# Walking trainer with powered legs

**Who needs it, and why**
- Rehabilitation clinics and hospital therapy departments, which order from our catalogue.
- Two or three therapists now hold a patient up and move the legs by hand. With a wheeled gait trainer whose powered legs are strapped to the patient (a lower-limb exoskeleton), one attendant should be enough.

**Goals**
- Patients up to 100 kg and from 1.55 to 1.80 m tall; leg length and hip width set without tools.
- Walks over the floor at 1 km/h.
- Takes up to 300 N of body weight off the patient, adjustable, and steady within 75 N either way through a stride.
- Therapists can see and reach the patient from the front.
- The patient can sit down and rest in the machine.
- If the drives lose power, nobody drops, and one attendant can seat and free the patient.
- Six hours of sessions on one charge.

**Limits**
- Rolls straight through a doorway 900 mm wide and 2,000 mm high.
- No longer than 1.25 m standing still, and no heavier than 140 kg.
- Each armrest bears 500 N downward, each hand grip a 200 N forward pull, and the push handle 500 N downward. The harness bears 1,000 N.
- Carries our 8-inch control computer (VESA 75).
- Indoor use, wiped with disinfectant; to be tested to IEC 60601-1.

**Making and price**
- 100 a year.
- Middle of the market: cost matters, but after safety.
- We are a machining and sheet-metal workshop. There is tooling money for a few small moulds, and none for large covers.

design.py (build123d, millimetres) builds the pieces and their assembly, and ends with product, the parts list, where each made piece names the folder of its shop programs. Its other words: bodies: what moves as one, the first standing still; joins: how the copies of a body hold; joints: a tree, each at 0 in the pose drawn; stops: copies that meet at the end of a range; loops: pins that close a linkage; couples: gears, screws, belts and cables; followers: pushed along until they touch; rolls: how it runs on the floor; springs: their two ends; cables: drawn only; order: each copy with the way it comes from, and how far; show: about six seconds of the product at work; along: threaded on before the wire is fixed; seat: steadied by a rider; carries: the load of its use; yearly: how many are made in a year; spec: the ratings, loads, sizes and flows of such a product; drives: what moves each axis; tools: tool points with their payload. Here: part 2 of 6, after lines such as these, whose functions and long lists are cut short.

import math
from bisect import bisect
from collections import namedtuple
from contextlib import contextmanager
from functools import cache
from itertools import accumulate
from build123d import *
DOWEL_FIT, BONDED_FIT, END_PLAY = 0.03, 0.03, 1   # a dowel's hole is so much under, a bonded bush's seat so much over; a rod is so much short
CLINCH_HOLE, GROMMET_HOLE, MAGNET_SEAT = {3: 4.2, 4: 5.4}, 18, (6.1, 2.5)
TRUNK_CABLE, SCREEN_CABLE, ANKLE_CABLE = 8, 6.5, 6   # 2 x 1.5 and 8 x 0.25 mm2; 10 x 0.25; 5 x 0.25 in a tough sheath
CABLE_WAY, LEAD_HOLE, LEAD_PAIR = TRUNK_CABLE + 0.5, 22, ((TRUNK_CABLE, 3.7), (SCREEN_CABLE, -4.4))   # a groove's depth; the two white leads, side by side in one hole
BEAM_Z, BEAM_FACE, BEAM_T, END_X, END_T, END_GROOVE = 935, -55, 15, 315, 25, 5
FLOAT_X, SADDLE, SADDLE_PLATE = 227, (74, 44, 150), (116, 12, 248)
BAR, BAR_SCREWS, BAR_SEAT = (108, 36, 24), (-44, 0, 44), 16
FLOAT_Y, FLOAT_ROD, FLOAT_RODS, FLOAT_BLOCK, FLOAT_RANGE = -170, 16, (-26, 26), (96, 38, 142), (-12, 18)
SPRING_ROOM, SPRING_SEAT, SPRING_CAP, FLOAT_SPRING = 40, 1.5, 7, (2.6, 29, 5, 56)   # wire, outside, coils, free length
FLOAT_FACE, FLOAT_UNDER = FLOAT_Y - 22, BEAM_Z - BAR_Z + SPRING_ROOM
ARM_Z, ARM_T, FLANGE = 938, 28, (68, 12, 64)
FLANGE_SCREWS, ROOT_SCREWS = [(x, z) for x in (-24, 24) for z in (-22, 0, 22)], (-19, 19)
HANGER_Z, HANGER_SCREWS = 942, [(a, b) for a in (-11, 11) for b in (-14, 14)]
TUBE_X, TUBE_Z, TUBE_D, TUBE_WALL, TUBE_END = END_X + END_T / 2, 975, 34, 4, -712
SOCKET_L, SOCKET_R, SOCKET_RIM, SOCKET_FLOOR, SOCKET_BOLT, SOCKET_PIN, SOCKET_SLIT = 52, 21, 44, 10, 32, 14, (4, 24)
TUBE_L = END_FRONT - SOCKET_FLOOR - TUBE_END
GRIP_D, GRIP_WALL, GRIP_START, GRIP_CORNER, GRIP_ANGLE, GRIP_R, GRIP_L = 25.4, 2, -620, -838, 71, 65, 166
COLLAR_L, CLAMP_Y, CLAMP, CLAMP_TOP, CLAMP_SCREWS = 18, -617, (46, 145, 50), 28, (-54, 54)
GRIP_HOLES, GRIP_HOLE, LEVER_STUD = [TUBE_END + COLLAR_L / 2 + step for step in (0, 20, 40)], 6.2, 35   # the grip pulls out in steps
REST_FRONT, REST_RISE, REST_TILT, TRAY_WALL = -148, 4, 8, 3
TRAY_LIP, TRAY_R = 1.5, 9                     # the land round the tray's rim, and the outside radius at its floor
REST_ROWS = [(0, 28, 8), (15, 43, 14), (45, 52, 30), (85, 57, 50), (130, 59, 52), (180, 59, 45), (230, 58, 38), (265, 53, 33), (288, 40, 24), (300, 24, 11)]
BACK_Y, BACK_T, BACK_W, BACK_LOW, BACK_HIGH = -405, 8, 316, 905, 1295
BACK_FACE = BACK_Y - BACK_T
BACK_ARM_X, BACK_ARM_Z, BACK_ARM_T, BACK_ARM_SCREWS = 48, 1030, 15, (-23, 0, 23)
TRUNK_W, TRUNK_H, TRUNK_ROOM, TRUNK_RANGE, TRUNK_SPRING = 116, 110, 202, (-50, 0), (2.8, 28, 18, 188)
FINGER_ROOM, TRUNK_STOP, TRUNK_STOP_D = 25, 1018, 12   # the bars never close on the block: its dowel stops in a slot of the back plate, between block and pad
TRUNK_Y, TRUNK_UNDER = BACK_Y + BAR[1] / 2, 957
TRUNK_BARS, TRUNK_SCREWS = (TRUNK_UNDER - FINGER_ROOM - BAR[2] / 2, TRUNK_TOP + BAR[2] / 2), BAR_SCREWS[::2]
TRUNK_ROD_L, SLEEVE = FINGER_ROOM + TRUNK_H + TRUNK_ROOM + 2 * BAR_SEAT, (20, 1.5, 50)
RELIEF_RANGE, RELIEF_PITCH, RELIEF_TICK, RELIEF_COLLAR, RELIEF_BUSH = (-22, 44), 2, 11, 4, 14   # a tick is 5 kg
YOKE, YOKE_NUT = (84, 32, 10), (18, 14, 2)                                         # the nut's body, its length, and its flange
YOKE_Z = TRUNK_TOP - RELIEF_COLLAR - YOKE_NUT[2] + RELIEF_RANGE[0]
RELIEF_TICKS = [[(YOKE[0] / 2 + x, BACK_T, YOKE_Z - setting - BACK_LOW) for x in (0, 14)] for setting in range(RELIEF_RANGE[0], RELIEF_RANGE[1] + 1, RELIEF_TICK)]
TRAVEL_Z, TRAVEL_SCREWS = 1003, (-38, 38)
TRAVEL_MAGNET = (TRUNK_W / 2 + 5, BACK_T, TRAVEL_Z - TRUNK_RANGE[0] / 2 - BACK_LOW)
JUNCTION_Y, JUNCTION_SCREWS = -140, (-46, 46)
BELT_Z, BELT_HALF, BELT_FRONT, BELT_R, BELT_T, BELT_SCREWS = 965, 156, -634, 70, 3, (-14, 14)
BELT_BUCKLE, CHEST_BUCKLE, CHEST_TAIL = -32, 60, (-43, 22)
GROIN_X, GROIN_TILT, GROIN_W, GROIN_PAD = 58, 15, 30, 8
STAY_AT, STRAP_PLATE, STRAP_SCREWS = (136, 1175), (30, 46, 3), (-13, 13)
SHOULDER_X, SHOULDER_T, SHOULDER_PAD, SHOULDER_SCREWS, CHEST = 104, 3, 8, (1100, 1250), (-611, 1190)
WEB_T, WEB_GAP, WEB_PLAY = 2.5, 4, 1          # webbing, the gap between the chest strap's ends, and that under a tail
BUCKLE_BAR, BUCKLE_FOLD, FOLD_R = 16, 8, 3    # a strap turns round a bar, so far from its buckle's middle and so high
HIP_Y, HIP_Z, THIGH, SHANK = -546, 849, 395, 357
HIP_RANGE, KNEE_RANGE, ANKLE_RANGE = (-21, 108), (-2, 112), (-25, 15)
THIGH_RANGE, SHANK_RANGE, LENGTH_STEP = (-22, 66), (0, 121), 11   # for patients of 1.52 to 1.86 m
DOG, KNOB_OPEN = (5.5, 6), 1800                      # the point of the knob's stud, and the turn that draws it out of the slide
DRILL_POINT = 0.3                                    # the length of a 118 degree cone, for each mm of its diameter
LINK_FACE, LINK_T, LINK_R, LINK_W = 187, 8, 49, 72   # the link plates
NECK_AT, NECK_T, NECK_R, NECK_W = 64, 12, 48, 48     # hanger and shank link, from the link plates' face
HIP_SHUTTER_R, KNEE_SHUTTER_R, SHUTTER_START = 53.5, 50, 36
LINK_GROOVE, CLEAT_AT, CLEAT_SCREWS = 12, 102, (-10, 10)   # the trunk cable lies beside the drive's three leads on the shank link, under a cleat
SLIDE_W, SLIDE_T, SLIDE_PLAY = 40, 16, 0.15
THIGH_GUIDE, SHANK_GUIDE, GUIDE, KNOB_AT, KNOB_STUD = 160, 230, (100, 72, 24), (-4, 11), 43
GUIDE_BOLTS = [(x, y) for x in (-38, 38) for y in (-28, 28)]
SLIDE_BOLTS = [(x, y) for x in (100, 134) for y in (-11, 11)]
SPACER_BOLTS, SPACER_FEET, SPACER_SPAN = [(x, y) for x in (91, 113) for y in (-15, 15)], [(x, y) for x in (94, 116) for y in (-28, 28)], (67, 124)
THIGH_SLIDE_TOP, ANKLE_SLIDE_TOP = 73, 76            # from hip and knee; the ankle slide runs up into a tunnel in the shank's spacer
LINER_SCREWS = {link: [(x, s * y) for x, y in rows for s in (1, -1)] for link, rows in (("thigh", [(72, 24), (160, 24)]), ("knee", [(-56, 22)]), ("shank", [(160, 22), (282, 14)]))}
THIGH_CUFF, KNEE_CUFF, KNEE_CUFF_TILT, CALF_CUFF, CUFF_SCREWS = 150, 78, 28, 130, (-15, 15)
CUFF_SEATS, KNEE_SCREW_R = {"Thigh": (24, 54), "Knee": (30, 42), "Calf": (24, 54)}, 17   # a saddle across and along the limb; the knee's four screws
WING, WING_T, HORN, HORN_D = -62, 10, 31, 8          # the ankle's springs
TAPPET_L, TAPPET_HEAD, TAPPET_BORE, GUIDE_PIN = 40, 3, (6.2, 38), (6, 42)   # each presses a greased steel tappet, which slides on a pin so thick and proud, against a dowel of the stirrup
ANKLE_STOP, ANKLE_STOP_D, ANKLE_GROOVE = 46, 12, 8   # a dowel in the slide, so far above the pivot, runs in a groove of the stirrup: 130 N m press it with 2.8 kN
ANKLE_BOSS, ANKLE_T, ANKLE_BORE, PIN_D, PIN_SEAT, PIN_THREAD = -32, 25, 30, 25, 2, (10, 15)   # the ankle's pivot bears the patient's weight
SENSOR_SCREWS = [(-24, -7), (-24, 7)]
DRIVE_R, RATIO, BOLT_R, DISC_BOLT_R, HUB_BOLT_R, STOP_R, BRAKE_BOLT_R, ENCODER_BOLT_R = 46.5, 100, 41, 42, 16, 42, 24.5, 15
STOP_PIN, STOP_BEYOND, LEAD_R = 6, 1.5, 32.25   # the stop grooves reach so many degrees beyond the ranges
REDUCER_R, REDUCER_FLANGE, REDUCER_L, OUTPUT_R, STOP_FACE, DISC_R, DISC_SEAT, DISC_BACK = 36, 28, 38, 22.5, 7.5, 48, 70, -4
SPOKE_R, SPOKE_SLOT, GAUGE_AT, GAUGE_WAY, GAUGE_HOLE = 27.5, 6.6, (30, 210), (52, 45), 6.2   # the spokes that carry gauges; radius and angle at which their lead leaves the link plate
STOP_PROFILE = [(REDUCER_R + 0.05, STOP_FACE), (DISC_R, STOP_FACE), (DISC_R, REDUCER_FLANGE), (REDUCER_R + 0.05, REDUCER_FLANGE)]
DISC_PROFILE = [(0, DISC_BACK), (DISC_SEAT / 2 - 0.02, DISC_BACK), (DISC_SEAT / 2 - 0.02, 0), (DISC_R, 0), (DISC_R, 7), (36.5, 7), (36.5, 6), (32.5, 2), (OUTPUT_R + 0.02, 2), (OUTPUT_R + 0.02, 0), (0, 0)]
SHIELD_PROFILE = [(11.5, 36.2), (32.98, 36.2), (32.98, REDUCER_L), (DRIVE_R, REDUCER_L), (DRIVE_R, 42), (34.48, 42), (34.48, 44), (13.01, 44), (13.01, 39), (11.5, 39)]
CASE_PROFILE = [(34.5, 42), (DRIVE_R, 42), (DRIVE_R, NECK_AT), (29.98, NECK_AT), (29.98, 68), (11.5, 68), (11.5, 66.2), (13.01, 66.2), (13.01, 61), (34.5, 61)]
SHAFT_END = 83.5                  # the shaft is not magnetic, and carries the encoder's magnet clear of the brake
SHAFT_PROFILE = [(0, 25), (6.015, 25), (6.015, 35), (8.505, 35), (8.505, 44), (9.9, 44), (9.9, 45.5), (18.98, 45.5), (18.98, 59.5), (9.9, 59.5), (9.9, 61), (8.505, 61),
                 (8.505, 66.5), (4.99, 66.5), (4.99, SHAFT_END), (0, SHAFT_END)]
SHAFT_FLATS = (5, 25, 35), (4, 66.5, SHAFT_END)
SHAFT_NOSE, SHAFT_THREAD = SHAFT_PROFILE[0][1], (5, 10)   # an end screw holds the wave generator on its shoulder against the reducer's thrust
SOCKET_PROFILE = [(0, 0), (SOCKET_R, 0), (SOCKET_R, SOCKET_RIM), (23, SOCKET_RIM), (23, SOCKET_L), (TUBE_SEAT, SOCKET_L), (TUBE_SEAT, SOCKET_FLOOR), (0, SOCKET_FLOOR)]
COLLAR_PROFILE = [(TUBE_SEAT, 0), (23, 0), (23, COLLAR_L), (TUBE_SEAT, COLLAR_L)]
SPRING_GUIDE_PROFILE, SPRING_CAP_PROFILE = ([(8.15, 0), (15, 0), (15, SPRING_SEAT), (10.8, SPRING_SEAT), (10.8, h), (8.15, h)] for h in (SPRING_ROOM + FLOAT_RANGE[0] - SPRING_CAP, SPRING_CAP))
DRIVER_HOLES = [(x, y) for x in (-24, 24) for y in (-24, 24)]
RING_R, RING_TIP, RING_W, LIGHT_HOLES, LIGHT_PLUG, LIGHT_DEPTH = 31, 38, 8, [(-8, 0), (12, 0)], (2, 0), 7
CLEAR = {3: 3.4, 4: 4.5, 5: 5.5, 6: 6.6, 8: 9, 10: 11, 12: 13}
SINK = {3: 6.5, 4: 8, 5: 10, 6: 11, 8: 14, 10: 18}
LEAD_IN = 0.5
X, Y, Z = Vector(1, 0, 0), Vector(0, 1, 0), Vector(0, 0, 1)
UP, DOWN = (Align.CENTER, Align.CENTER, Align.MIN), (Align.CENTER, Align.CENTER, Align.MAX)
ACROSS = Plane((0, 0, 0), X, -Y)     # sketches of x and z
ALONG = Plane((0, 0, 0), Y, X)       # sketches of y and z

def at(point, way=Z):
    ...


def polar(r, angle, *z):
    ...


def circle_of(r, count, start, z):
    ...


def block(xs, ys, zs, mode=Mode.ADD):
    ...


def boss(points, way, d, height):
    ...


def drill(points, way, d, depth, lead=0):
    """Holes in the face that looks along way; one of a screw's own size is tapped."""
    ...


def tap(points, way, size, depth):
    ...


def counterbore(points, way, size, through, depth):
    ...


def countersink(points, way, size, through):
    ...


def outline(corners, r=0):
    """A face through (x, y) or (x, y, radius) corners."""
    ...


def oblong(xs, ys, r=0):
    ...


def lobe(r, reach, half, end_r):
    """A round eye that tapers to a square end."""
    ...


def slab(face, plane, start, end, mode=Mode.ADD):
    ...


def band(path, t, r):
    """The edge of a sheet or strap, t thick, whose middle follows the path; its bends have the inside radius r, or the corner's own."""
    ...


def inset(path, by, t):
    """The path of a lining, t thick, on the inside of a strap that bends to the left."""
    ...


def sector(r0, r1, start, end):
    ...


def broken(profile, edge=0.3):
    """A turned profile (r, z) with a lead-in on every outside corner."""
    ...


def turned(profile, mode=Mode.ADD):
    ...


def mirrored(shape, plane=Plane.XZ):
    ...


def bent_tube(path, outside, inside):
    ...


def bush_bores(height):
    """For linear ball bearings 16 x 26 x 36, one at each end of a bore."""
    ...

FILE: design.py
def make_float_block():
    w, d, h = FLOAT_BLOCK
    front = FLOAT_FACE - FLOAT_Y
    with BuildPart() as p:
        block((-w / 2, w / 2), (front, front + d), (0, h))
        bush_bores(h)
        drill([(x, front, ARM_Z - FLOAT_UNDER + z) for x, z in FLANGE_SCREWS], -Y, 6, -front)
    return p.part


def make_spring_guide():
    with BuildPart() as p:
        turned(broken(SPRING_GUIDE_PROFILE))
    return p.part


def make_spring_cap():
    with BuildPart() as p:
        turned(broken(SPRING_CAP_PROFILE))
    return p.part


def coil(spring, length):
    with BuildPart() as p:
        Cylinder(spring[1] / 2, length, align=UP)
        Cylinder(spring[1] / 2 - spring[0], length, align=UP, mode=Mode.SUBTRACT)
    return p.part


def make_float_spring():
    return coil(FLOAT_SPRING, SPRING_ROOM - 2 * SPRING_SEAT)


def make_arm_flange():
    w, t, h = FLANGE
    with BuildPart() as p:
        slab(oblong((-w / 2, w / 2), (-h / 2, h / 2), 3), ACROSS, 0, t)
        counterbore([(x, -t, z) for x, z in FLANGE_SCREWS], -Y, 6, t, 5)
        countersink([(0, 0, z) for z in ROOT_SCREWS], Y, 8, t)
    return p.part


def make_left_pelvis_arm():
    hip, rise, t = HIP_Y - FLOAT_FACE + FLANGE[1], HANGER_Z - ARM_Z, ARM_T / 2
    with BuildPart() as p:
        slab(outline([(0, -30, 0), (0, 30, 0), (hip - 28, rise + 21, 4), (hip - 28, rise - 21, 4), (hip + 70, rise - 21, 40), (-30, -30, 40)]), ALONG, -t, t)
        slab(oblong((-275, -95), (rise - CABLE_WAY / 2, rise + CABLE_WAY / 2), 4), ALONG, -t, CABLE_WAY - t, Mode.SUBTRACT)  # the leg's cable lies in it
        tap([(0, 0, z) for z in ROOT_SCREWS], Y, 8, 21)
        drill([(t, hip + y, rise + z) for z, y in HANGER_SCREWS], X, CLEAR[8], ARM_T)
    return p.part


def make_right_pelvis_arm():
    return mirrored(make_left_pelvis_arm(), Plane.YZ)


def make_hanger_spacer():
    t = LINK_FACE + NECK_AT - FLOAT_X - ARM_T / 2
    with BuildPart() as p:
        slab(oblong((-21, 21), (-NECK_W / 2, NECK_W / 2), 3), Plane.XY, -t, 0)
        drill([(a, b, 0) for a, b in HANGER_SCREWS], Z, CLEAR[8], t)
    return p.part


def make_hanger_washer():
    with BuildPart() as p:
        slab(oblong((-21, 21), (-26, 26), 3), Plane.XY, -8, 0)
        countersink([(a, b, -8) for a, b in HANGER_SCREWS], -Z, 8, 8)
    return p.part


# ---------------------------------------------------------------- armrests
def make_arm_socket():
    with BuildPart() as p:
        turned(broken(SOCKET_PROFILE, LEAD_IN))
        drill([(0, 0, 0)], -Z, CLEAR[12], SOCKET_FLOOR)
        drill([(SOCKET_R, 0, SOCKET_BOLT)], X, CLEAR[6], 2 * SOCKET_R)
        with BuildSketch(ACROSS):  # slit, so that the clamp on the rim takes up the tube's play
            with Locations((0, SOCKET_L)):
                SlotCenterToCenter(2 * SOCKET_SLIT[1], SOCKET_SLIT[0], rotation=90)
        extrude(amount=2 * SOCKET_R, mode=Mode.SUBTRACT)
        drill([(SOCKET_PIN, 0, 0)], -Z, 5.1, SOCKET_FLOOR)  # the dowel keeps the socket from unscrewing
    return p.part


def make_arm_tube():
    with BuildPart() as p:
        Cylinder(TUBE_D / 2, TUBE_L, align=UP)
        Cylinder(TUBE_D / 2 - TUBE_WALL, TUBE_L, align=UP, mode=Mode.SUBTRACT)
        drill([(TUBE_D / 2, 0, SOCKET_BOLT - SOCKET_FLOOR)], X, CLEAR[6], TUBE_D)
        drill([(-TUBE_D / 2, 0, TUBE_L - COLLAR_L / 2)], -X, CLEAR[6], TUBE_D / 2)
    return p.part


def make_grip_collar():
    with BuildPart() as p:
        turned(broken(COLLAR_PROFILE, LEAD_IN))
        drill([(-23, 0, COLLAR_L / 2)], -X, 6, 23)
    return p.part


def grip_path(start):
    """From the grip's corner: back into the arm tube, and up to its tip."""
    with BuildLine(mode=Mode.PRIVATE) as path:
        FilletPolyline((0, start - GRIP_CORNER, 0), (0, 0, 0), (0, *polar(GRIP_L, 180 - GRIP_ANGLE)), radius=GRIP_R)
    return path.wire()


def make_grip_tube():
    with BuildPart() as p:
        bent_tube(grip_path(GRIP_START), GRIP_D, GRIP_D - 2 * GRIP_WALL)
        drill([(0, y - GRIP_CORNER, -GRIP_D / 2) for y in GRIP_HOLES], -Z, GRIP_HOLE, GRIP_D / 2)  # for the lever's stud
    return p.part


def make_pad_clamp():
    w, l, h = CLAMP
    low = CLAMP_TOP - h
    with BuildPart() as p:
        slab(outline([(-l / 2, CLAMP_TOP, 2), (-l / 2, low, 3), (-34, low, 3), (-34, 13, 7), (22, 13, 7), (22, low, 3), (l / 2, low, 5), (l / 2, CLAMP_TOP, 2)]), ALONG, -w / 2, w / 2)
        drill([(0, l / 2, 0)], Y, TUBE_D + 0.2, l)
        drill([(w / 2, y, 0) for y in CLAMP_SCREWS], X, 6, w)
        drill([(0, y, CLAMP_TOP) for y in CLAMP_SCREWS], Z, 6, CLAMP_TOP)
    return p.part


REST = Pos(0, REST_FRONT, CLAMP_TOP + REST_RISE) * Rot(REST_TILT, 0, 0)   # the plane of the tray's rim, from the clamp


def tray_body(wall=0):
    """The tray as a solid, flat on the clamp; with a wall, the room inside it."""
    def rim(share, depth):
        half = [(w * share, 150 + (s - 150) * (0.97 * share + 0.03)) for s, w, _ in REST_ROWS]
        points = contour(half + [(-x, y) for x, y in half[::-1]], wall, 0)
        rise = wall / 2 if wall else TRAY_LIP * (depth - 1)
        return [Vector(x, y, rise - depth * (3 + y * math.tan(math.radians(REST_TILT)))) for x, y in points]
    floor = Plane(REST.inverse() * Pos(0, 0, CLAMP_TOP + wall))
    with BuildPart(mode=Mode.PRIVATE) as p:
        add(Solid.make_loft([Wire([Edge.make_spline(rim(*level), periodic=True)]) for level in ((0.93, 0), (0.89, 0.4), (0.8, 0.8), (0.62, 1.3))]))
        split(bisect_by=floor, keep=Keep.TOP)
        fillet(p.faces().filter_by(floor).edges(), TRAY_R - wall)
        if not wall:
            extrude(p.faces().sort_by(Axis.Z)[-1], TRAY_LIP, dir=Z)
    return p.part


def tray_screws():
    return [(REST.inverse() * Pos(0, y, CLAMP_TOP + TRAY_WALL / 2)).position for y in CLAMP_SCREWS]


def make_rest_tray():
    with BuildPart() as p:
        add(tray_body())
        add(tray_body(TRAY_WALL), mode=Mode.SUBTRACT)
        with Locations(*tray_screws()):
            Cylinder(3.5, 3 * TRAY_WALL, mode=Mode.SUBTRACT)
    return p.part


def make_rest_cushion():
    trough = [(-1, 0), (-0.96, 0.55), (-0.76, 1), (-0.42, 0.72), (0, 0.52), (0.42, 0.72), (0.76, 1), (0.96, 0.55), (1, 0)]
    with BuildPart() as p:
        add(tray_body(TRAY_WALL))  # fills the tray
        split(bisect_by=Plane.XY, keep=Keep.BOTTOM)
        with Locations(*tray_screws()):
            Cone(12.5, 7, 16, mode=Mode.SUBTRACT)
        add(Solid.make_loft([Wire([Edge.make_spline([Vector(w * a, s, h * b) for a, b in trough], parameters=list(range(9))), Edge.make_line((w, s, 0), (-w, s, 0))]) for s, w, h in REST_ROWS]))
    return p.part


# ---------------------------------------------------------------- back rest and harness
def make_back_arm():
    length = BEAM_FACE - TRUNK_Y + FLOAT_FACE - FLOAT_Y
    with BuildPart() as p:
        slab(oblong((-length, 0), (-35, 35)), ALONG, -BACK_ARM_T / 2, BACK_ARM_T / 2)
        slab(oblong((40 - length, -150), (-17, 17), 16), ALONG, -BACK_ARM_T, BACK_ARM_T, Mode.SUBTRACT)
        tap([(0, 0, z) for z in BACK_ARM_SCREWS], Y, 8, 22)
        tap([(0, -length, z) for z in BACK_ARM_SCREWS], -Y, 8, 19)
        drill([(BACK_ARM_T / 2, JUNCTION_Y - BEAM_FACE + y, 0) for y in JUNCTION_SCREWS], X, 4, BACK_ARM_T)
    return p.part


def make_trunk_block():
    rear, d = FLOAT_Y - FLOAT_FACE, FLOAT_BLOCK[1]
    with BuildPart() as p:
        block((-TRUNK_W / 2, TRUNK_W / 2), (rear - d, rear), (0, TRUNK_H))
        bush_bores(TRUNK_H)
        counterbore([(s * BACK_ARM_X, rear - d, BACK_ARM_Z - TRUNK_UNDER + z) for s in (1, -1) for z in BACK_ARM_SCREWS], -Y, 8, d, 9)
        drill([(0, rear - d, TRUNK_STOP - TRUNK_UNDER)], -Y, TRUNK_STOP_D - DOWEL_FIT, d)
        tap([(TRUNK_W / 2, 0, TRAVEL_Z - TRUNK_UNDER + z) for z in TRAVEL_SCREWS], X, 3, 8)
    return p.part


def make_trunk_bar():
    """The same above and below; the upper one has the relief screw's bush in its middle."""
    w, d, h = BAR
    with BuildPart() as p:
        slab(oblong((-w / 2, w / 2), (-h, 0), 7), ACROSS, -d / 2, d / 2)
        drill([(x, 0, 0) for x in FLOAT_RODS], Z, FLOAT_ROD + 0.02, BAR_SEAT, LEAD_IN)
        drill([(0, 0, 0)], Z, RELIEF_BUSH, h, LEAD_IN)
        tap([(x, -d / 2, -h / 2) for x in TRUNK_SCREWS], -Y, 8, 19)
        drill([(x, -d / 2, -h / 2 + 1) for x in FLOAT_RODS], -Y, 4, d / 2)
    return p.part


def make_spring_yoke():
    w, d, t = YOKE
    with BuildPart() as p:
        slab(oblong((-w / 2, w / 2), (-d / 2, d / 2), 5), Plane.XY, -t, 0)
        drill([(x, 0, 0) for x in FLOAT_RODS], Z, FLOAT_ROD + 0.1, t, LEAD_IN)
        drill([(0, 0, 0)], Z, YOKE_NUT[0], t, LEAD_IN)
    return p.part


def make_trunk_rod():
    with BuildPart() as p:
        Cylinder(FLOAT_ROD / 2, TRUNK_ROD_L, align=UP)
        chamfer(p.edges().filter_by(GeomType.CIRCLE), LEAD_IN)
    return p.part


def make_trunk_spring():
    return coil(TRUNK_SPRING, YOKE_Z - YOKE[2] - TRUNK_UNDER - TRUNK_H - 2 * SPRING_SEAT)


def make_spring_sleeve():
    d, wall, length = SLEEVE
    with BuildPart() as p:
        Cylinder(d / 2, length, align=UP)
        Cylinder(d / 2 - wall, length, align=UP, mode=Mode.SUBTRACT)
    return p.part


# Where the groin straps and the side stays are clamped to the back plate's face
GROINS = [Pos(s * GROIN_X, 0, BELT_Z) * Rot(0, s * GROIN_TILT, 0) for s in (1, -1)]
STAYS = [Pos(s * STAY_AT[0], 0, STAY_AT[1]) for s in (1, -1)]


def strap_screws(clamps, level):
    return [(clamp * Pos(0, 0, z)).position - Z * level for clamp in clamps for z in STRAP_SCREWS]


def make_back_plate():
    stop, r = TRUNK_STOP - BACK_LOW, TRUNK_STOP_D / 2
    with BuildPart() as p:
        slab(oblong((-BACK_W / 2, BACK_W / 2), (0, BACK_HIGH - BACK_LOW), 30), ACROSS, -BACK_T, 0)
        slab(oblong((-r - 0.5, r + 0.5), (stop - r, stop - TRUNK_RANGE[0] + r), r), ACROSS, -BACK_T, 0, Mode.SUBTRACT)
        for (start, face, level), (end, *_) in RELIEF_TICKS:  # read against the yoke's top
            block((start, end), (face - 0.3, face), (level - 0.15, level + 0.15), Mode.SUBTRACT)
        countersink([(x, 0, z - BACK_LOW) for x in TRUNK_SCREWS for z in TRUNK_BARS], -Y, 8, BACK_T)
        drill([(x, 0, BELT_Z - BACK_LOW) for x in BELT_SCREWS] + [(s * SHOULDER_X, 0, z - BACK_LOW) for s in (1, -1) for z in SHOULDER_SCREWS], -Y, 6, BACK_T)
        drill(strap_screws(GROINS + STAYS, BACK_LOW), -Y, 6, BACK_T)
        drill([TRAVEL_MAGNET], Y, MAGNET_SEAT[0], MAGNET_SEAT[1] + 2)
    return p.part


def make_strap_plate():
    w, h, t = STRAP_PLATE
    with BuildPart() as p:
        slab(oblong((-w / 2, w / 2), (-h / 2, h / 2), 5), ACROSS, 0, t)
        drill([(0, 0, z) for z in STRAP_SCREWS], Y, CLEAR[6], t)
    return p.part


def make_left_side_stay():
    """Hangs the belt from the back plate at the line of the hips."""
    side, level = BELT_HALF + (BELT_T + WEB_T) / 2, STAY_AT[1] - BELT_Z
    with BuildPart() as p:
        slab(band([(STAY_AT[0] - 20, -WEB_T / 2), (side, -WEB_T / 2), (side, -150)], WEB_T, 4), Plane.XY, -30, level + 50)
        slab(outline([(0, level + 40), (-8, level + 40), (-146, 10), (-146, -22), (-118, -22), (-8, level - 40), (0, level - 40)]), ALONG, 0, BACK_W, Mode.INTERSECT)
        drill(strap_screws(STAYS[:1], BELT_Z), Y, CLEAR[6], WEB_T)
    return p.part


def make_right_side_stay():
    return mirrored(make_left_side_stay(), Plane.YZ)


def make_pelvis_pad():
    with BuildPart() as p:
        slab(oblong((-80, 80), (-54, 48), 8), ACROSS, 0, 20)
        drill([(x, 0, 0) for x in BELT_SCREWS] + [(groin * Pos(0, 0, z)).position - Z * BELT_Z for groin in GROINS for z in STRAP_SCREWS], Y, 16, 20)  # over the screws' heads
    return p.part


def make_back_pad():
    with BuildPart() as p:
        slab(oblong((-70, 70), (BELT_Z + 50 - BACK_LOW, BACK_HIGH - BACK_LOW - 5), 20), ACROSS, 0, 25)
    return p.part


def tail(path, t, side, corners, beyond):
    """What follows a strap's last corner: it turns round the bar of the buckle at the path's end, and lies back on its own outside, to so far beyond so many corners."""
    last, middle = (Vector(*corner[:2]) for corner in path[-2:])
    way = (middle - last).normalized()
    fold = middle - way * (BUCKLE_BAR - t / 2)
    over = fold + Z.cross(way) * side * (BUCKLE_FOLD + t)
    back = inset(path, side * (t + WEB_PLAY), -t - WEB_PLAY)[-2::-1]
    a, b = (Vector(*corner[:2]) for corner in back[corners - 1:corners + 1])
    return [(fold.X, fold.Y, FOLD_R), (over.X, over.Y, FOLD_R), *back[:corners], tuple(a + (b - a).normalized() * beyond)[:2]]


def make_waist_belt():
    """Both ends are drawn through the buckle: it lets out from the 940 drawn to 1220."""
    back, front = -BELT_T / 2, BELT_FRONT - BACK_FACE
    path = [(BELT_BUCKLE, front), *[(s * BELT_HALF, y, BELT_R) for s, y in ((1, front), (1, back), (-1, back), (-1, front))], (BELT_BUCKLE, front)]
    first, last = (tail(path[::way], BELT_T, -way, 1, BELT_R + 7) for way in (-1, 1))
    with BuildPart() as p:
        slab(band(first[::-1] + path[1:-1] + last, BELT_T, 0), Plane.XY, -25, 25)
        drill([(x, 0, 0) for x in BELT_SCREWS] + strap_screws(GROINS, BELT_Z), Y, CLEAR[6], BELT_T)
    return p.part


def make_belt_pad():
    t, half, front = 12, BELT_HALF - 7.5, BELT_FRONT - BACK_FACE + 7.5
    with BuildPart() as p:
        slab(band([(81, front), (half, front), (half, -9), (81, -9)], t, BELT_R - t), Plane.XY, -42, 42)
    return p.part


def groin_path():
    front, rear = BELT_FRONT - BACK_FACE + (BELT_T + WEB_T) / 2, -BELT_T - WEB_T / 2
    return [(front, 21), (front, -55, 50), (front + 60, -153, 50), (rear - 60, -153, 50), (rear, -62, 50), (rear, 23)]


def on_run(path, k, along=0):
    """A place on the straight run after a strap's corner k, from its middle."""
    a, b = (Vector(*corner[:2]) for corner in path[k:k + 2])
    return tuple((a + b) / 2 + (b - a).normalized() * along)[:2]


def parted(path, k):
    """A strap's two lengths, each from its own end to the buckle on that run."""
    return [*path[:k + 1], on_run(path, k)], [*path[:k:-1], on_run(path, k)]


def make_groin_strap():
    """Its tail lets it out by 140."""
    path = parted(groin_path(), 3)[0]
    with BuildPart() as p:
        slab(band(path[:-1] + tail(path, WEB_T, -1, 2, 55), WEB_T, 0), ALONG, -GROIN_W / 2, GROIN_W / 2)
    return p.part


def make_groin_tab():
    """Its end is sewn back round the buckle's bar."""
    path = parted(groin_path(), 3)[1]
    with BuildPart() as p:
        slab(band(path[:-1] + tail(path, WEB_T, 1, 1, 22), WEB_T, 0), ALONG, -GROIN_W / 2, GROIN_W / 2)
        drill([(0, -BELT_T, z) for z in STRAP_SCREWS], Y, CLEAR[6], WEB_T)
    return p.part


def make_groin_pad():
    path = [on_run(groin_path(), 1), *parted(groin_path(), 3)[0][2:]]
    with BuildPart() as p:
        slab(band(inset(path, (WEB_T + GROIN_PAD) / 2, GROIN_PAD), GROIN_PAD, 0), ALONG, -GROIN_W / 2 - 3, GROIN_W / 2 + 3)
    return p.part


def shoulder_path():
    back, front = -SHOULDER_T / 2, CHEST[0] - BACK_FACE
    low, high = (z - CHEST[1] for z in SHOULDER_SCREWS)
    return [(back, high - 20), (back, 159, 56), (-110, 159, 98), (front, 46, 78), (front, -70, 78), (-90, -163, 78), (back, -163, 38), (back, low + 20)]


def shoulder_length(k):
    """Both lengths are drawn through the buckle, and let out by 120 together."""
    path = parted(shoulder_path(), 4)[k]
    with BuildPart() as p:
        slab(band(path[:-1] + tail(path, SHOULDER_T, 2 * k - 1, 1, 43), SHOULDER_T, 0), ALONG, -25, 25)
        drill([(0, 0, SHOULDER_SCREWS[1 - k] - CHEST[1])], Y, CLEAR[6], SHOULDER_T)
    return p.part


def make_shoulder_strap():
    return shoulder_length(0)


def make_shoulder_tab():
    return shoulder_length(1)


def make_shoulder_pad():
    path = shoulder_path()[:5]
    path[0], path[-1] = (path[0][0], 78), (path[-1][0], -34)
    with BuildPart() as p:
        slab(band(inset(path, (SHOULDER_T + SHOULDER_PAD) / 2, SHOULDER_PAD), SHOULDER_PAD, 0), ALONG, -30, 30)
    return p.part


def chest_strap(s):
    with BuildPart() as p:
        slab(oblong((CHEST_BUCKLE + s * WEB_GAP / 2, s * (SHOULDER_X + 22)), (-12.5, 12.5), 2), ACROSS, 0, WEB_T)
    return p.part


def make_chest_tail():
    """The chest strap's spare end, which hangs down."""
    with BuildPart() as p:
        slab(oblong((-8, 8), (-130, 8), 2), ACROSS, 0, WEB_T)
    return p.part


def make_left_chest_strap():
    return chest_strap(1)


def make_right_chest_strap():
    return chest_strap(-1)


# ---------------------------------------------------------------- skin of the legs
# A leg's frame: X runs down the link, Y forward, Z outward from the patient's middle. The left shells are mirrored.
WALL, SECTIONS = 2.5, 26
SEAM = 205                        # where the white half meets the black one
SHELL_IN, SLEEVE_IN = 172, 175.4    # inner faces of thigh and shank, and of the knee shell that slides in the thigh's
SLOT = (LINK_FACE + NECK_AT - 2, LINK_FACE + NECK_AT + NECK_T + 2)
HIP_CROWN, HIP_FALL, KNEE_CROWN, KNEE_FALL, SHANK_CROWN, SHANK_FALL = 309, 0.065, 277, -0.03, 273.5, -0.026
THIGH_EDGE, THIGH_EDGE_SLANT, SLEEVE_TOP = 274, 10, -132 - THIGH_RANGE[1]
RING_AT, RING_TURN, CAP_D = (275, -4), 25, 50

SHANK_SEAMS, SEAM_LINE = (84, 114, 121), (1, 0.5)   # fine lines across the shank's white half: their width and depth
THIGH_LINE = [(-58, 0), (-50.2, -29), (-29, -50.2), (0, -58), (40, -57), (90, -55), (140, -53), (190, -52), (240, -52), (290, -52), (328, -38),
              (342, 3), (328, 45), (290, 59), (240, 59), (190, 59), (140, 59), (90, 59), (40, 59), (0, 58), (-29, 50.2), (-50.2, 29)]
THIGH_BULGE = [(-36, 0), (-31.2, -18), (-18, -31.2), (0, -36), (32, -36), (68, -34), (104, -32), (138, -31), (164, -30), (182, -26), (193, -18),
               (197, -8), (194, 2), (183, 10), (163, 13), (136, 14), (104, 18), (70, 27), (34, 35), (0, 36), (-18, 31.2), (-31.2, 18)]
SLEEVE_LINE = [(-272, 5), (-254, -27), (-222, -43), (-170, -45), (-118, -45), (-72, -45), (-38, -49), (0, -55), (27.5, -47.6), (47.6, -27.5),
               (55, 0), (47.6, 27.5), (27.5, 47.6), (0, 55), (-38, 55), (-72, 55), (-118, 55), (-170, 55), (-222, 53), (-254, 37)]
SHANK_LINE = [(64, 4), (66, -18), (72, -37), (90, -47), (125, -50), (170, -51), (215, -52), (260, -54), (298, -53), (328, -42), (345, -21),
              (350, 2), (345, 25), (328, 46), (298, 56), (260, 57), (215, 57), (170, 57), (125, 57), (92, 57), (72, 48), (66, 27)]
SHANK_BULGE = [(194, -2), (188, -11), (184, -20), (187, -29), (199, -34), (218, -36), (242, -38), (268, -40), (295, -38), (315, -30), (327, -15),
               (331, 2), (327, 17), (314, 28), (295, 32), (272, 32), (252, 31), (236, 29), (222, 26), (212, 21), (205, 14), (199, 6)]
# Contour levels: share of the bulge's outline, how far in from it, how much more at the front, height, and fall of the height along X.
THIGH_LEVELS = [(0, 0, 0, 200, 0), (0, 0, 0, 216, 0), (0, 0, 0, 232, 0), (0, 0, 2, 248, 0), (0, 0.5, 5, 262, 0), (0.01, 2, 8, 272, 0), (0.1, 3, 8, 277.5, 0),
                (0.45, -2, 4, 280.5, 0), (0.85, -10, 1, 284, 0.008), (1, -10, 0, 292, 0.028), (1, -6.5, 0, 301, 0.05), (1, -3, 0, 307, 0.062), (1, 2, 0, HIP_CROWN, HIP_FALL)]
SLEEVE_LEVELS = [(0, 0, 0, 200, 0), (0, 0, 0, 214, 0), (0, 0, 0, 228, 0), (0, 0, 3, 242, 0), (0, 0, 8, 256, 0), (0, 2, 12, 268, -0.005),
                 (0, 9, 12, 274.5, -0.02), (0, 17, 10, 276.2, KNEE_FALL), (0, 24, 8, KNEE_CROWN, KNEE_FALL)]
SHANK_LEVELS = [(0, 0, 0, 200, 0), (0, 0, 0, 214, 0), (0, 0, 1, 228, 0), (0, 0, 5, 242, 0), (0, 0.5, 10, 254, 0), (0.01, 2, 12, 263, 0), (0.06, 4, 11, 267.5, 0),
                (0.2, 4, 8, 269.5, 0), (0.45, 2, 5, 270.5, 0), (0.72, -2, 2, 271, 0), (0.92, -4, 0, 271.3, 0), (1, -2, 0, 272.3, -0.012), (1, 0.5, 0, 273.2, -0.023), (1, 3, 0, SHANK_CROWN, SHANK_FALL)]
BACK_LEVELS = [(0, 0, 0, 210, 0), (0, 0, 0, 202, 0), (0, 0, 0, 194, 0), (0, 0, 0, 186, 0), (0, 0, 0, 179, 0), (0, 1.5, 0, 174, 0), (0, 6, 0, SHELL_IN, 0)]
HIP_NOTCH = [(0, 0), (47, 26), (47, 80), (-80, 80), (-80, -106)]
KNEE_NOTCH = [(0, 0), (80, 52), (80, -80), (-51, -80), (-51, -30)]
# The shank's openings leave blunt edges: the ankle's is cut square to the wall, and the lips at neck and ankle end where they are 1 thick or more
ANKLE_NOTCH = [(315, -45), (316.5, -45), (322, -56), (360, -56), (360, 57), (332, 57), (324, 45), (315, 45)]
ANKLE_LIP, NECK_LIP = [(316, -44), (346, 2), (323, 43.5)], 74
# Lugs on the seam, and where the cable loops leave the back of the shells
LUGS = {"thigh": [(254, 62.6), (225, -55.8), (20, -61)], "knee": [polar(58, 44), (-34, 58.5)], "shank": [(140, 60.2), (144, -53.5), (290, -57.6)]}
LUG_HOLE, LUG_SINK, HIP_LUG_SLOT = 3.6, 6.2, 1.2   # ISO 273 coarse; the hip's lug lies far from the thigh's other two, and is slotted along the link
LOOP_AT, LOOP_HOLES = 236, {"thigh": [(140, -53)], "knee": [(-98, -45)], "shank": [(168, -51), (262, -54)]}
LOOP_CABLE, LOOP_BUSH = {"thigh": TRUNK_CABLE, "knee": TRUNK_CABLE, "shank": ANKLE_CABLE}, 3   # a grommet's hole is so much over its cable
HIP_LIGHT = Pos(0, 0, HIP_CROWN) * Rot(0, math.degrees(math.atan(HIP_FALL)), 0)
KNEE_CAP = Pos(0, 0, KNEE_CROWN) * Rot(0, math.degrees(math.atan(KNEE_FALL)), 0)


def shank_light(front=1):
    return Pos(RING_AT[0], front * RING_AT[1], SHANK_CROWN - SHANK_FALL * RING_AT[0]) * Rot(0, math.degrees(math.atan(SHANK_FALL)), 0) * Rot(0, 0, front * RING_TURN)


def contour(line, by, front):
    """The outline's points, moved inward; the front rolls off further, except round the joint."""
    out = []
    for a, p, b in zip(line[-1:] + line[:-1], line, line[1:] + line[:1]):
        t = ((Vector(*p) - Vector(*a)).normalized() + (Vector(*b) - Vector(*p)).normalized()).normalized()
        roll = front * max(p[1], 0) / 58 * min(max((abs(p[0]) - 40) / 60, 0), 1)
        out.append((p[0] - t.Y * by, p[1] + t.X * by - roll))
    return out


def skin(lines, levels, wall=0.0, lift=0.0):
    """A smooth body lofted through contour lines; with a wall, the room inside it."""
    way = 1 if levels[-1][3] > levels[0][3] else -1
    blend = lambda k: [(a + k * (c - a), b + k * (d - b)) for (a, b), (c, d) in zip(lines[0], lines[-1])]
    rows = [[Vector(x, y, z + lift - fall * x - way * wall) for x, y in contour(blend(k), by + wall, front)] for k, by, front, z, fall in levels]
    for _ in range(3):  # round the corners between the levels, then space the sections evenly
        rows = [rows[0], *([p + (q - p) * f for p, q in zip(a, b)] for a, b in zip(rows, rows[1:]) for f in (0.25, 0.75)), rows[-1]]
    along = [0, *accumulate(sum((q - p).length for p, q in zip(a, b)) for a, b in zip(rows, rows[1:]))]
    spots = [(bisect(along, s := along[-1] * k / SECTIONS) - 1, s) for k in range(SECTIONS)]
    rows = [*([p + (q - p) * ((s - along[k]) / (along[k + 1] - along[k])) for p, q in zip(rows[k], rows[k + 1])] for k, s in spots), rows[-1]]
    run = [0, *accumulate(math.dist(a, b) ** 0.5 for a, b in zip(lines[0], lines[0][1:] + lines[0][:1]))]
    return Solid.make_loft([Wire([Edge.make_spline(row, periodic=True, parameters=run)]) for row in rows])


@cache
def hull(link, white):
    """The white or the black half of a link's skin, hollow and cut to length."""
    lines, levels = {"thigh": ([THIGH_LINE, THIGH_BULGE], THIGH_LEVELS), "knee": ([SLEEVE_LINE], SLEEVE_LEVELS), "shank": ([SHANK_LINE, SHANK_BULGE], SHANK_LEVELS)}[link]
    levels, lift = (levels, 0) if white else (BACK_LEVELS, (SLEEVE_IN - SHELL_IN) * (link == "knee"))
    slant = 80 * math.tan(math.radians(THIGH_EDGE_SLANT))
    ends = {"thigh": (-80, THIGH_EDGE - slant, THIGH_EDGE + slant), "knee": (SLEEVE_TOP, 80, 80), "shank": (40, 380, 380)}[link]
    with BuildPart() as p:
        add(skin(lines, levels, 0, lift))
        slab(outline([(ends[0], -80), (ends[1], -80), (ends[2], 80), (ends[0], 80)]), Plane.XY, SEAM, 330 if white else 150, Mode.INTERSECT)
        add(skin(lines, levels, WALL, lift), mode=Mode.SUBTRACT)
    return p.part


def teardrop(by=0):
    r, tip = RING_R - by, 9 - by * 0.9
    turn = math.degrees(math.acos((r - tip) / RING_TIP))
    a, b = polar(r, turn), (Vector(RING_TIP, 0) + Vector(*polar(tip, turn)))
    with BuildSketch(mode=Mode.PRIVATE) as face:
        with BuildLine():
            ThreePointArc(a, (-r, 0), (a[0], -a[1]))
            Line((a[0], -a[1]), (b.X, -b.Y))
            ThreePointArc((b.X, -b.Y), (RING_TIP + tip, 0), b)
            Line(b, a)
        make_face()
    return face.sketch_local.face()


LEDS = [polar(RING_R - RING_W / 2, a) for a in range(80, 281, 40)] + [(x, s * y) for x, y in ((21, 19.5), (34, 10.5)) for s in (1, -1)] + [(43, 0)]


def light_seat(place):
    """The ring's groove, a window for each LED, and two bosses for their board."""
    slab(teardrop(-0.3) - teardrop(RING_W + 0.3), Plane(place), -1, 3, Mode.SUBTRACT)
    points = lambda spots, z: [(place * Pos(x, y, z)).position for x, y in spots]
    drill(points(LEDS, 0), Plane(place).z_dir, 4.5, 4)
    boss(points(LIGHT_HOLES, -LIGHT_DEPTH), Plane(place).z_dir, 9, LIGHT_DEPTH - 1.5)
    drill(points(LIGHT_HOLES, -LIGHT_DEPTH), -Plane(place).z_dir, 4, 5.5)


def seam_details(link, white):
    spots = [(x, y, SEAM) for x, y in LUGS[link]]
    if white:
        boss(spots, Z, 9, 13)
        with Locations(*[(x, y, SEAM + 13) for x, y, _ in spots]):
            Cone(4.5, 2, 5, align=UP)
        drill(spots, -Z, 4, 7)
    else:
        boss(spots, -Z, 9, 7)
        for d, top, depth in ((LUG_HOLE, SEAM, 7), (LUG_SINK, SEAM - 7, 4)):
            drill([(x, y, top) for x, y in LUGS[link]], Z, d, depth)
            if link == "thigh":
                with BuildSketch(mode=Mode.PRIVATE) as slot, Locations(LUGS[link][-1]):
                    SlotCenterToCenter(HIP_LUG_SLOT, d)
                slab(slot.sketch_local.face(), Plane.XY, top - depth, top, Mode.SUBTRACT)
    hole = LOOP_CABLE[link] + LOOP_BUSH
    for x, y in LOOP_HOLES[link]:  # a cable is laid in with its plugs on: its slot is open to the seam, and a tongue on the black half closes it
        if white:
            block((x - hole / 2 + 0.2, x + hole / 2 - 0.2), (y - 10, y + 10), (SEAM - 1, LOOP_AT), Mode.SUBTRACT)
        else:
            block((x - hole / 2 + 0.5, x + hole / 2 - 0.5), (y + 0.5, y + 3), (SEAM - 6, LOOP_AT))
        drill([(x, y - 10, LOOP_AT)], -Y, hole, 20)
    if link != "knee":  # the collar round the star knob
        x, y, z = {"thigh": THIGH_GUIDE, "shank": SHANK_GUIDE}[link] + KNOB_AT[0], {"thigh": 59, "shank": 57}[link], LINK_FACE + KNOB_AT[1]
        with BuildPart(mode=Mode.PRIVATE) as collar:
            boss([(x, y - 1.5, z)], Y, 30, 4)
            split(bisect_by=Plane.XY.offset(SEAM), keep=Keep.TOP if white else Keep.BOTTOM)
        add(collar.part)
        drill([(x, y + 3, z)], Y, 9, 10)
        if white:
            drill([(x + d, y + 1, SEAM + 4) for d in (-19, 19)], Y, 4, 2)


def liner_seat(link, inner, window):
    """Pads between a black shell and its link plate, and a window through which the cuff's saddle reaches that plate."""
    boss([(x, y, inner + 1) for x, y in LINER_SCREWS[link]], Z, 12, LINK_FACE - LINK_T - inner - 1)
    drill([(x, y, inner) for x, y in LINER_SCREWS[link]], -Z, CLEAR[4], 10)
    if inner < SLEEVE_IN:  # the heads are sunk, clear of the cuffs
        drill([(x, y, SLEEVE_IN) for x, y in LINER_SCREWS[link]], Z, SINK[4], 5)
    slab(window, Plane.XY, inner - 1, LINK_FACE, Mode.SUBTRACT)


def saddle_window(kind):
    w, l = (size / 2 + 0.5 for size in CUFF_SEATS[kind])
    return oblong((-l, l), (-w, w), 1)


def squared(half):
    """The thigh's halves have their own axes square to the slanted lower edge."""
    with BuildPart() as p:
        add(half, rotation=(0, 0, THIGH_EDGE_SLANT))
    return p.part


@cache
def make_right_thigh_shell():
    with BuildPart() as p:
        add(hull("thigh", True))
        slab(outline(HIP_NOTCH), Plane.XY, SEAM - 1, SLOT[1], Mode.SUBTRACT)
        light_seat(HIP_LIGHT)
        seam_details("thigh", True)
    return squared(p.part)


@cache
def make_right_hip_band():
    with BuildPart() as p:
        add(hull("thigh", True))
        slab(outline([(-0.3, 0.3), (46.7, 26), (46.7, 80), (-80, 80), (-80, -105)]), Plane.XY, SEAM - 1, SLOT[0], Mode.INTERSECT)
    return p.part


@cache
def make_right_thigh_liner():
    with BuildPart() as p:
        add(hull("thigh", False))
        seam_details("thigh", False)
        liner_seat("thigh", SHELL_IN, Pos(THIGH_CUFF, 0) * saddle_window("Thigh"))
        slab(Pos(THIGH + THIGH_RANGE[0] - KNEE_CUFF - 1, 0) * Rot(0, 0, -KNEE_CUFF_TILT) * saddle_window("Knee"), Plane.XY, SHELL_IN - 1, LINK_FACE, Mode.SUBTRACT)  # clears the knee's saddle at the shortest
    return squared(p.part)


@cache
def make_right_knee_shell():
    with BuildPart() as p:
        add(hull("knee", True))
        slab(outline(KNEE_NOTCH), Plane.XY, SEAM - 1, SLOT[1], Mode.SUBTRACT)
        with Locations(KNEE_CAP * Pos(0, 0, -1)):
            Cylinder(CAP_D / 2 + 2, 4, align=UP, mode=Mode.SUBTRACT)
        for y in (-7, 7):
            slab(oblong((CAP_D / 2, 44), (y - 0.6, y + 0.6)), Plane(KNEE_CAP), -0.9, 3, Mode.SUBTRACT)
        for k in range(2 * (THIGH_RANGE[1] - THIGH_RANGE[0]) // LENGTH_STEP + 1):  # the thigh's scale: a long tick at each step
            x = THIGH_EDGE + 11 - THIGH - THIGH_RANGE[1] + k * LENGTH_STEP / 2
            block((x - 0.4, x + 0.4), (54.3, 58), (SEAM + 4, SEAM + (11 if k % 2 else 17)), Mode.SUBTRACT)
        seam_details("knee", True)
    return p.part


@cache
def make_right_knee_band():
    with BuildPart() as p:
        add(hull("knee", True))
        slab(outline([(0.2, -0.3), (80, 51.4), (80, -80), (-50.7, -80), (-50.7, -30)]), Plane.XY, SEAM - 1, SLOT[0], Mode.INTERSECT)
    return p.part


@cache
def make_right_knee_liner():
    with BuildPart() as p:
        add(hull("knee", False))
        seam_details("knee", False)
        liner_seat("knee", SLEEVE_IN, Pos(-KNEE_CUFF, 0) * Rot(0, 0, -KNEE_CUFF_TILT) * saddle_window("Knee"))
        slab(Pos(THIGH_CUFF - THIGH - THIGH_RANGE[0] + 1, 0) * saddle_window("Thigh"), Plane.XY, SHELL_IN, LINK_FACE, Mode.SUBTRACT)  # clears the thigh's saddle at the shortest
    return p.part


def shank_openings():
    block((50, 80), (-NECK_W / 2 - 1, NECK_W / 2 + 1), (LINK_FACE - 1, SLOT[1] - 1), Mode.SUBTRACT)
    block((50, NECK_LIP), (-NECK_W / 2 - 1, NECK_W / 2 + 1), (SLOT[0], SHANK_CROWN), Mode.SUBTRACT)
    slab(outline(ANKLE_NOTCH), Plane.XY, SHELL_IN + WALL, SEAM + 1, Mode.SUBTRACT)
    block((330, 360), (-SLIDE_W / 2 - 1, SLIDE_W / 2 + 1), (SEAM, LINK_FACE + ANKLE_T + 12), Mode.SUBTRACT)


@cache
def make_right_shank_shell():
    wide, deep = SEAM_LINE
    with BuildPart() as lines:
        for x in SHANK_SEAMS:
            block((x - wide / 2, x + wide / 2), (-70, 70), (SEAM - 1, 300))
        add(skin([SHANK_LINE, SHANK_BULGE], SHANK_LEVELS, deep), mode=Mode.SUBTRACT)
    with BuildPart() as p:
        add(hull("shank", True))
        add(lines.part, mode=Mode.SUBTRACT)
        shank_openings()
        light_seat(shank_light())
        seam_details("shank", True)
    return p.part


@cache
def make_right_shank_liner():
    with BuildPart() as p:
        add(hull("shank", False))
        shank_openings()
        with BuildSketch(Plane.XY.offset(SHELL_IN + WALL)):  # the floor ends in a land
            with BuildLine():
                Polyline(ANKLE_LIP[0], *ANKLE_NOTCH[2:-2], ANKLE_LIP[-1])
                ThreePointArc(*ANKLE_LIP)
            make_face()
        extrude(amount=-WALL, mode=Mode.SUBTRACT)
        seam_details("shank", False)
        liner_seat("shank", SHELL_IN, Pos(CALF_CUFF, 0) * saddle_window("Calf"))
    return p.part


def make_left_thigh_shell():
    return mirrored(make_right_thigh_shell())


def make_left_hip_band():
    return mirrored(make_right_hip_band())


def make_left_thigh_liner():
    return mirrored(make_right_thigh_liner())


def make_left_knee_shell():
    return mirrored(make_right_knee_shell())


def make_left_knee_band():
    return mirrored(make_right_knee_band())


def make_left_knee_liner():
    return mirrored(make_right_knee_liner())


def make_left_shank_shell():
    return mirrored(make_right_shank_shell())


def make_left_shank_liner():
    return mirrored(make_right_shank_liner())


def make_light_ring():
    with BuildPart() as p:
        slab(teardrop() - teardrop(RING_W), Plane.XY, -1, 1)
        chamfer(p.faces().sort_by(Axis.Z)[-1].outer_wire().edges(), 0.6)
        turns = sorted(math.degrees(math.atan2(y, x)) for x, y in LEDS)
        for a, b in zip(turns, [*turns[1:], turns[0] + 360]):  # a groove parts each LED's field from the next
            slab(Rot(0, 0, (a + b) / 2) * oblong((0, 2 * RING_TIP), (-0.75, 0.75)), Plane.XY, 0.2, 1, Mode.SUBTRACT)
    return p.part


def make_knee_cap():
    with BuildPart() as p:
        turned([(0, -1), (CAP_D / 2, -1), (CAP_D / 2, 0.4), (CAP_D / 2 - 1.5, 1.2), (0, 1.2)])
    return p.part


# ---------------------------------------------------------------- joint drive
def case_bolts(z):
    """One of the eight is left out: link, housing and stop ring go together in one way only."""
    return circle_of(BOLT_R, 8, 202.5, z)[1:]


def make_torque_disc():
    """The stop pin also clocks it on the link plate."""
    with BuildPart() as p:
        turned(broken(DISC_PROFILE))
        with BuildSketch(Plane.XY.offset(DISC_BACK)):
            for k in range(6):
                SlotArc(CenterArc((0, 0), SPOKE_R, 60 * k - 15, 30, mode=Mode.PRIVATE), SPOKE_SLOT)
        extrude(amount=12, mode=Mode.SUBTRACT)
        drill(circle_of(HUB_BOLT_R, 8, 0, 0), Z, CLEAR[6], -DISC_BACK)
        drill(circle_of(DISC_BOLT_R, 6, 30, 7), Z, 5, 7)
        drill([(STOP_R, 0, 7)], Z, STOP_PIN - DOWEL_FIT, 7)
    return p.part


def stop_ring(travel, side):
    """The nut ring under the reducer's flange; the ends of its groove are the joint's hard stops."""
    middle, half = 180 - side * sum(travel) / 2, (travel[1] - travel[0]) / 2 + STOP_BEYOND
    with BuildPart() as p:
        turned(broken(STOP_PROFILE))
        with BuildSketch(Plane.XY.offset(STOP_FACE)):
            SlotArc(CenterArc((0, 0), STOP_R, middle - half, 2 * half, mode=Mode.PRIVATE), STOP_PIN + 0.8)
        extrude(amount=5.5, mode=Mode.SUBTRACT)
        tap(case_bolts(REDUCER_FLANGE), Z, 5, 9)
    return p.part


def make_left_hip_stop():
    return stop_ring(HIP_RANGE, 1)


def make_right_hip_stop():
    return stop_ring(HIP_RANGE, -1)


def make_left_knee_stop():
    return stop_ring(KNEE_RANGE, 1)


def make_right_knee_stop():
    return stop_ring(KNEE_RANGE, -1)


def make_motor_shield():
    with BuildPart() as p:
        turned(broken(SHIELD_PROFILE))
        drill(case_bolts(42), Z, CLEAR[5], 4)
    return p.part


def make_motor_housing():
    with BuildPart() as p:
        turned(broken(CASE_PROFILE))
        drill(case_bolts(NECK_AT), Z, CLEAR[5], 22)
        drill(circle_of(BRAKE_BOLT_R, 3, 60, 68), Z, 3, 7)
        drill([(LEAD_R, 0, NECK_AT)], Z, 4.2, 3)
    return p.part


def make_rotor_shaft():
    with BuildPart() as p:
        turned(broken(SHAFT_PROFILE))
        tap([(0, 0, SHAFT_NOSE)], -Z, *SHAFT_THREAD)
        drill([(0, 0, SHAFT_END)], Z, *MAGNET_SEAT)
        for across, start, end in SHAFT_FLATS:
            block((across, 7), (-7, 7), (start, end), Mode.SUBTRACT)
    return p.part


def neck(r, reach):
    """The flat link on a drive's housing, still without its holes and groove."""
    half = NECK_W / 2
    slab(outline([(0, -half, 0), (reach, -half, 5), (reach, half, 5), (0, half, 0)]), Plane.XY, 0, NECK_T)
    Cylinder(r, NECK_T, align=UP)


def neck_holes(part, reach, groove):
    fillet([e for e in part.edges().filter_by(Axis.Z) if abs(abs(e.center().Y) - NECK_W / 2) < 0.01 and e.center().X < NECK_R], 7)
    drill([(0, 0, 0)], -Z, 60, NECK_T, LEAD_IN)
    counterbore(case_bolts(NECK_T), Z, 5, NECK_T, 5.5)
    for end, floor in ((reach, NECK_T - CABLE_WAY), (LEAD_R + 4, 0)):
        slab(oblong((20, end), (-groove / 2, groove / 2), 4.4), Plane.XY, floor, NECK_T, Mode.SUBTRACT)


def make_hip_hanger():
    reach = HANGER_Z - HIP_Z
    with BuildPart() as p:
        neck(NECK_R, reach + 21)
        neck_holes(p, reach + 30, TRUNK_CABLE + 1)
        drill([(reach + a, b, NECK_T) for a, b in HANGER_SCREWS], Z, 8, NECK_T)
        drill([(x, y, NECK_T) for x, y in DRIVER_HOLES], Z, 3, NECK_T)
    return p.part


def make_hip_shutter():
    """Closes the slot in the thigh's shell from behind, so that no finger gets in."""
    with BuildPart() as p:
        slab(sector(NECK_R + 0.1, HIP_SHUTTER_R, SHUTTER_START, 360 - SHUTTER_START), Plane.XY, 0, NECK_T)
    return p.part


def make_shank_link():
    """Its eye fills the slot in the knee's shell."""
    with BuildPart() as p:
        neck(KNEE_SHUTTER_R, SPACER_SPAN[1])
        neck_holes(p, SPACER_SPAN[1] + 10, LINK_GROOVE)
        slab(oblong((20, 60), (-9, 9), 8.9), Plane.XY, NECK_T - CABLE_WAY, NECK_T, Mode.SUBTRACT)  # the cable swings into the groove here
        counterbore([(x, y, NECK_T) for x, y in SPACER_BOLTS], Z, 8, NECK_T, 8)
        drill([(CLEAT_AT, y, NECK_T) for y in CLEAT_SCREWS], Z, 3, NECK_T)
    return p.part


# ---------------------------------------------------------------- inside of the links
def drive_seat():
    drill([(0, 0, 0)], Z, DISC_SEAT, LINK_T, LEAD_IN)
    countersink(circle_of(DISC_BOLT_R, 6, 30, -LINK_T), -Z, 5, LINK_T)
    drill([(STOP_R, 0, 0)], Z, STOP_PIN + 0.1, LINK_T)
    # The gauges' lead lies in a groove in the back, and its plug passes through a hole beside the disc
    slab(Rot(0, 0, GAUGE_WAY[1]) * oblong((SPOKE_R, GAUGE_WAY[0] + 3.5), (-3.5, 3.5), 3.4), Plane.XY, -LINK_T, 3 - LINK_T, Mode.SUBTRACT)
    drill([polar(*GAUGE_WAY, 0)], Z, GAUGE_HOLE, LINK_T, 0.3)


def make_hip_plate():
    with BuildPart() as p:
        slab(lobe(LINK_R, THIGH_GUIDE + 52, LINK_W / 2, 5), Plane.XY, -LINK_T, 0)
        drive_seat()
        countersink([(THIGH_GUIDE + x, y, -LINK_T) for x, y in GUIDE_BOLTS], -Z, 5, LINK_T)
        drill([(THIGH_CUFF + x, 0, 0) for x in CUFF_SCREWS], Z, 6, LINK_T)
        drill([(x, y, 0) for x, y in LINER_SCREWS["thigh"]], Z, 4, LINK_T)
    return p.part


def make_knee_plate():
    with BuildPart() as p:
        slab(lobe(LINK_R, 150, 24, 5), Plane.XY, -LINK_T, 0)
        drive_seat()
        countersink([(x, y, -LINK_T) for x, y in SLIDE_BOLTS], -Z, 6, LINK_T)
        drill([X * KNEE_CUFF + hole for k in (-2, 0, 2) for hole in circle_of(KNEE_SCREW_R, 2, k * KNEE_CUFF_TILT, 0)], Z, 5, LINK_T)
        drill([(-x, y, 0) for x, y in LINER_SCREWS["knee"]], Z, 4, LINK_T)
    return p.part


def make_shank_plate():
    with BuildPart() as p:
        slab(outline([(78, -26), (88, -LINK_W / 2), (290, -LINK_W / 2), (290, LINK_W / 2), (88, LINK_W / 2), (78, 26)], 5), Plane.XY, -LINK_T, 0)
        countersink([(x, y, -LINK_T) for x, y in SPACER_FEET], -Z, 6, LINK_T)
        countersink([(SHANK_GUIDE + x, y, -LINK_T) for x, y in GUIDE_BOLTS], -Z, 5, LINK_T)
        drill([(CALF_CUFF + x, 0, 0) for x in CUFF_SCREWS], Z, 6, LINK_T)
        drill([(x, y, 0) for x, y in LINER_SCREWS["shank"]], Z, 4, LINK_T)
    return p.part


def make_shank_spacer():
    """It straddles the ankle slide; its nose closes the opening in the shell."""
    (top, end), tunnel = SPACER_SPAN, SLIDE_W / 2 + 1
    half = [(top, NECK_W / 2, 0), (top + 8, NECK_W / 2, 11), (top + 22, LINK_W / 2 - 1, 5), (end, LINK_W / 2 - 1, 3)]
    with BuildPart() as p:
        slab(outline(half + [(x, -y, r) for x, y, r in half[::-1]]), Plane.XY, 0, NECK_AT)
        slab(oblong((ANKLE_SLIDE_TOP - 2, end + 10), (-tunnel, tunnel), 6.5), Plane.XY, 0, 36, Mode.SUBTRACT)
        tap([(x, y, 0) for x, y in SPACER_FEET], -Z, 6, 14)
        tap([(x, y, NECK_AT) for x, y in SPACER_BOLTS], Z, 8, 18)
    return p.part


def make_slide_guide():
    l, w, h = GUIDE
    with BuildPart() as p:
        Box(l, w, h, align=UP)
        Box(l, SLIDE_W + SLIDE_PLAY, SLIDE_T + SLIDE_PLAY, align=UP, mode=Mode.SUBTRACT)
        drill([(x, y, h) for x, y in GUIDE_BOLTS], Z, 5, h)
        drill([(0, 0, h)], Z, 6, h)
        tap([(x, y, h) for x, y in DRIVER_HOLES], Z, 3, 8)
        drill([(KNOB_AT[0], w / 2, KNOB_AT[1])], Y, 8, w)
    return p.part


def slide_stroke(guide, stroke):
    """The slot for the stop screw, and on both edges a row of holes for the knob's point."""
    slab(oblong((guide - stroke[1] - 3, guide - stroke[0] + 3), (-3.5, 3.5), 3), Plane.XY, SLIDE_T - 9, SLIDE_T, Mode.SUBTRACT)
    for s in (1, -1):
        row, d = [(guide + KNOB_AT[0] - out, s * SLIDE_W / 2, KNOB_AT[1]) for out in range(stroke[0], stroke[1] + 1, LENGTH_STEP)], DOG[0] + 0.2
        drill(row, s * Y, d, DOG[1] - DRILL_POINT * d)
        with Locations(*[at(mouth, s * Y) * Pos(0, 0, -DOG[1]) for mouth in row]):
            Cone(0, d / 2, DRILL_POINT * d, align=UP, mode=Mode.SUBTRACT)


def make_thigh_slide():
    with BuildPart() as p:
        slab(oblong((THIGH_SLIDE_TOP - THIGH, -88), (-SLIDE_W / 2, SLIDE_W / 2), 3), Plane.XY, 0, SLIDE_T)
        slide_stroke(THIGH_GUIDE - THIGH, THIGH_RANGE)
        drill([(-x, y, SLIDE_T) for x, y in SLIDE_BOLTS], Z, 6, SLIDE_T)
    return p.part


def make_ankle_slide():
    w, top = SLIDE_W / 2, WING - WING_T
    half = [(ANKLE_SLIDE_TOP - SHANK, w, 3), (top, w, 4.5), (top, HORN + 8, 2), (WING, HORN + 8, 1), (WING, w - 2, 4.5), (w, w, 16)]
    with BuildPart() as p:
        slab(outline(half + [(x, -y, r) for x, y, r in half[::-1]]), Plane.XY, 0, ANKLE_T)
        block((-SHANK, ANKLE_BOSS), (-2 * HORN, 2 * HORN), (SLIDE_T, ANKLE_T), Mode.SUBTRACT)
        slide_stroke(SHANK_GUIDE - SHANK, SHANK_RANGE)
        drill([(0, 0, 0)], -Z, ANKLE_BORE, ANKLE_T, LEAD_IN)
        drill([(WING, s * HORN, SLIDE_T / 2) for s in (1, -1)], X, GUIDE_PIN[0] - DOWEL_FIT, WING_T)
        drill([(-ANKLE_STOP, 0, SLIDE_T)], Z, ANKLE_STOP_D - DOWEL_FIT, SLIDE_T)
        tap([(x, y, ANKLE_T) for x, y in SENSOR_SCREWS], Z, 3, 8)
    return p.part
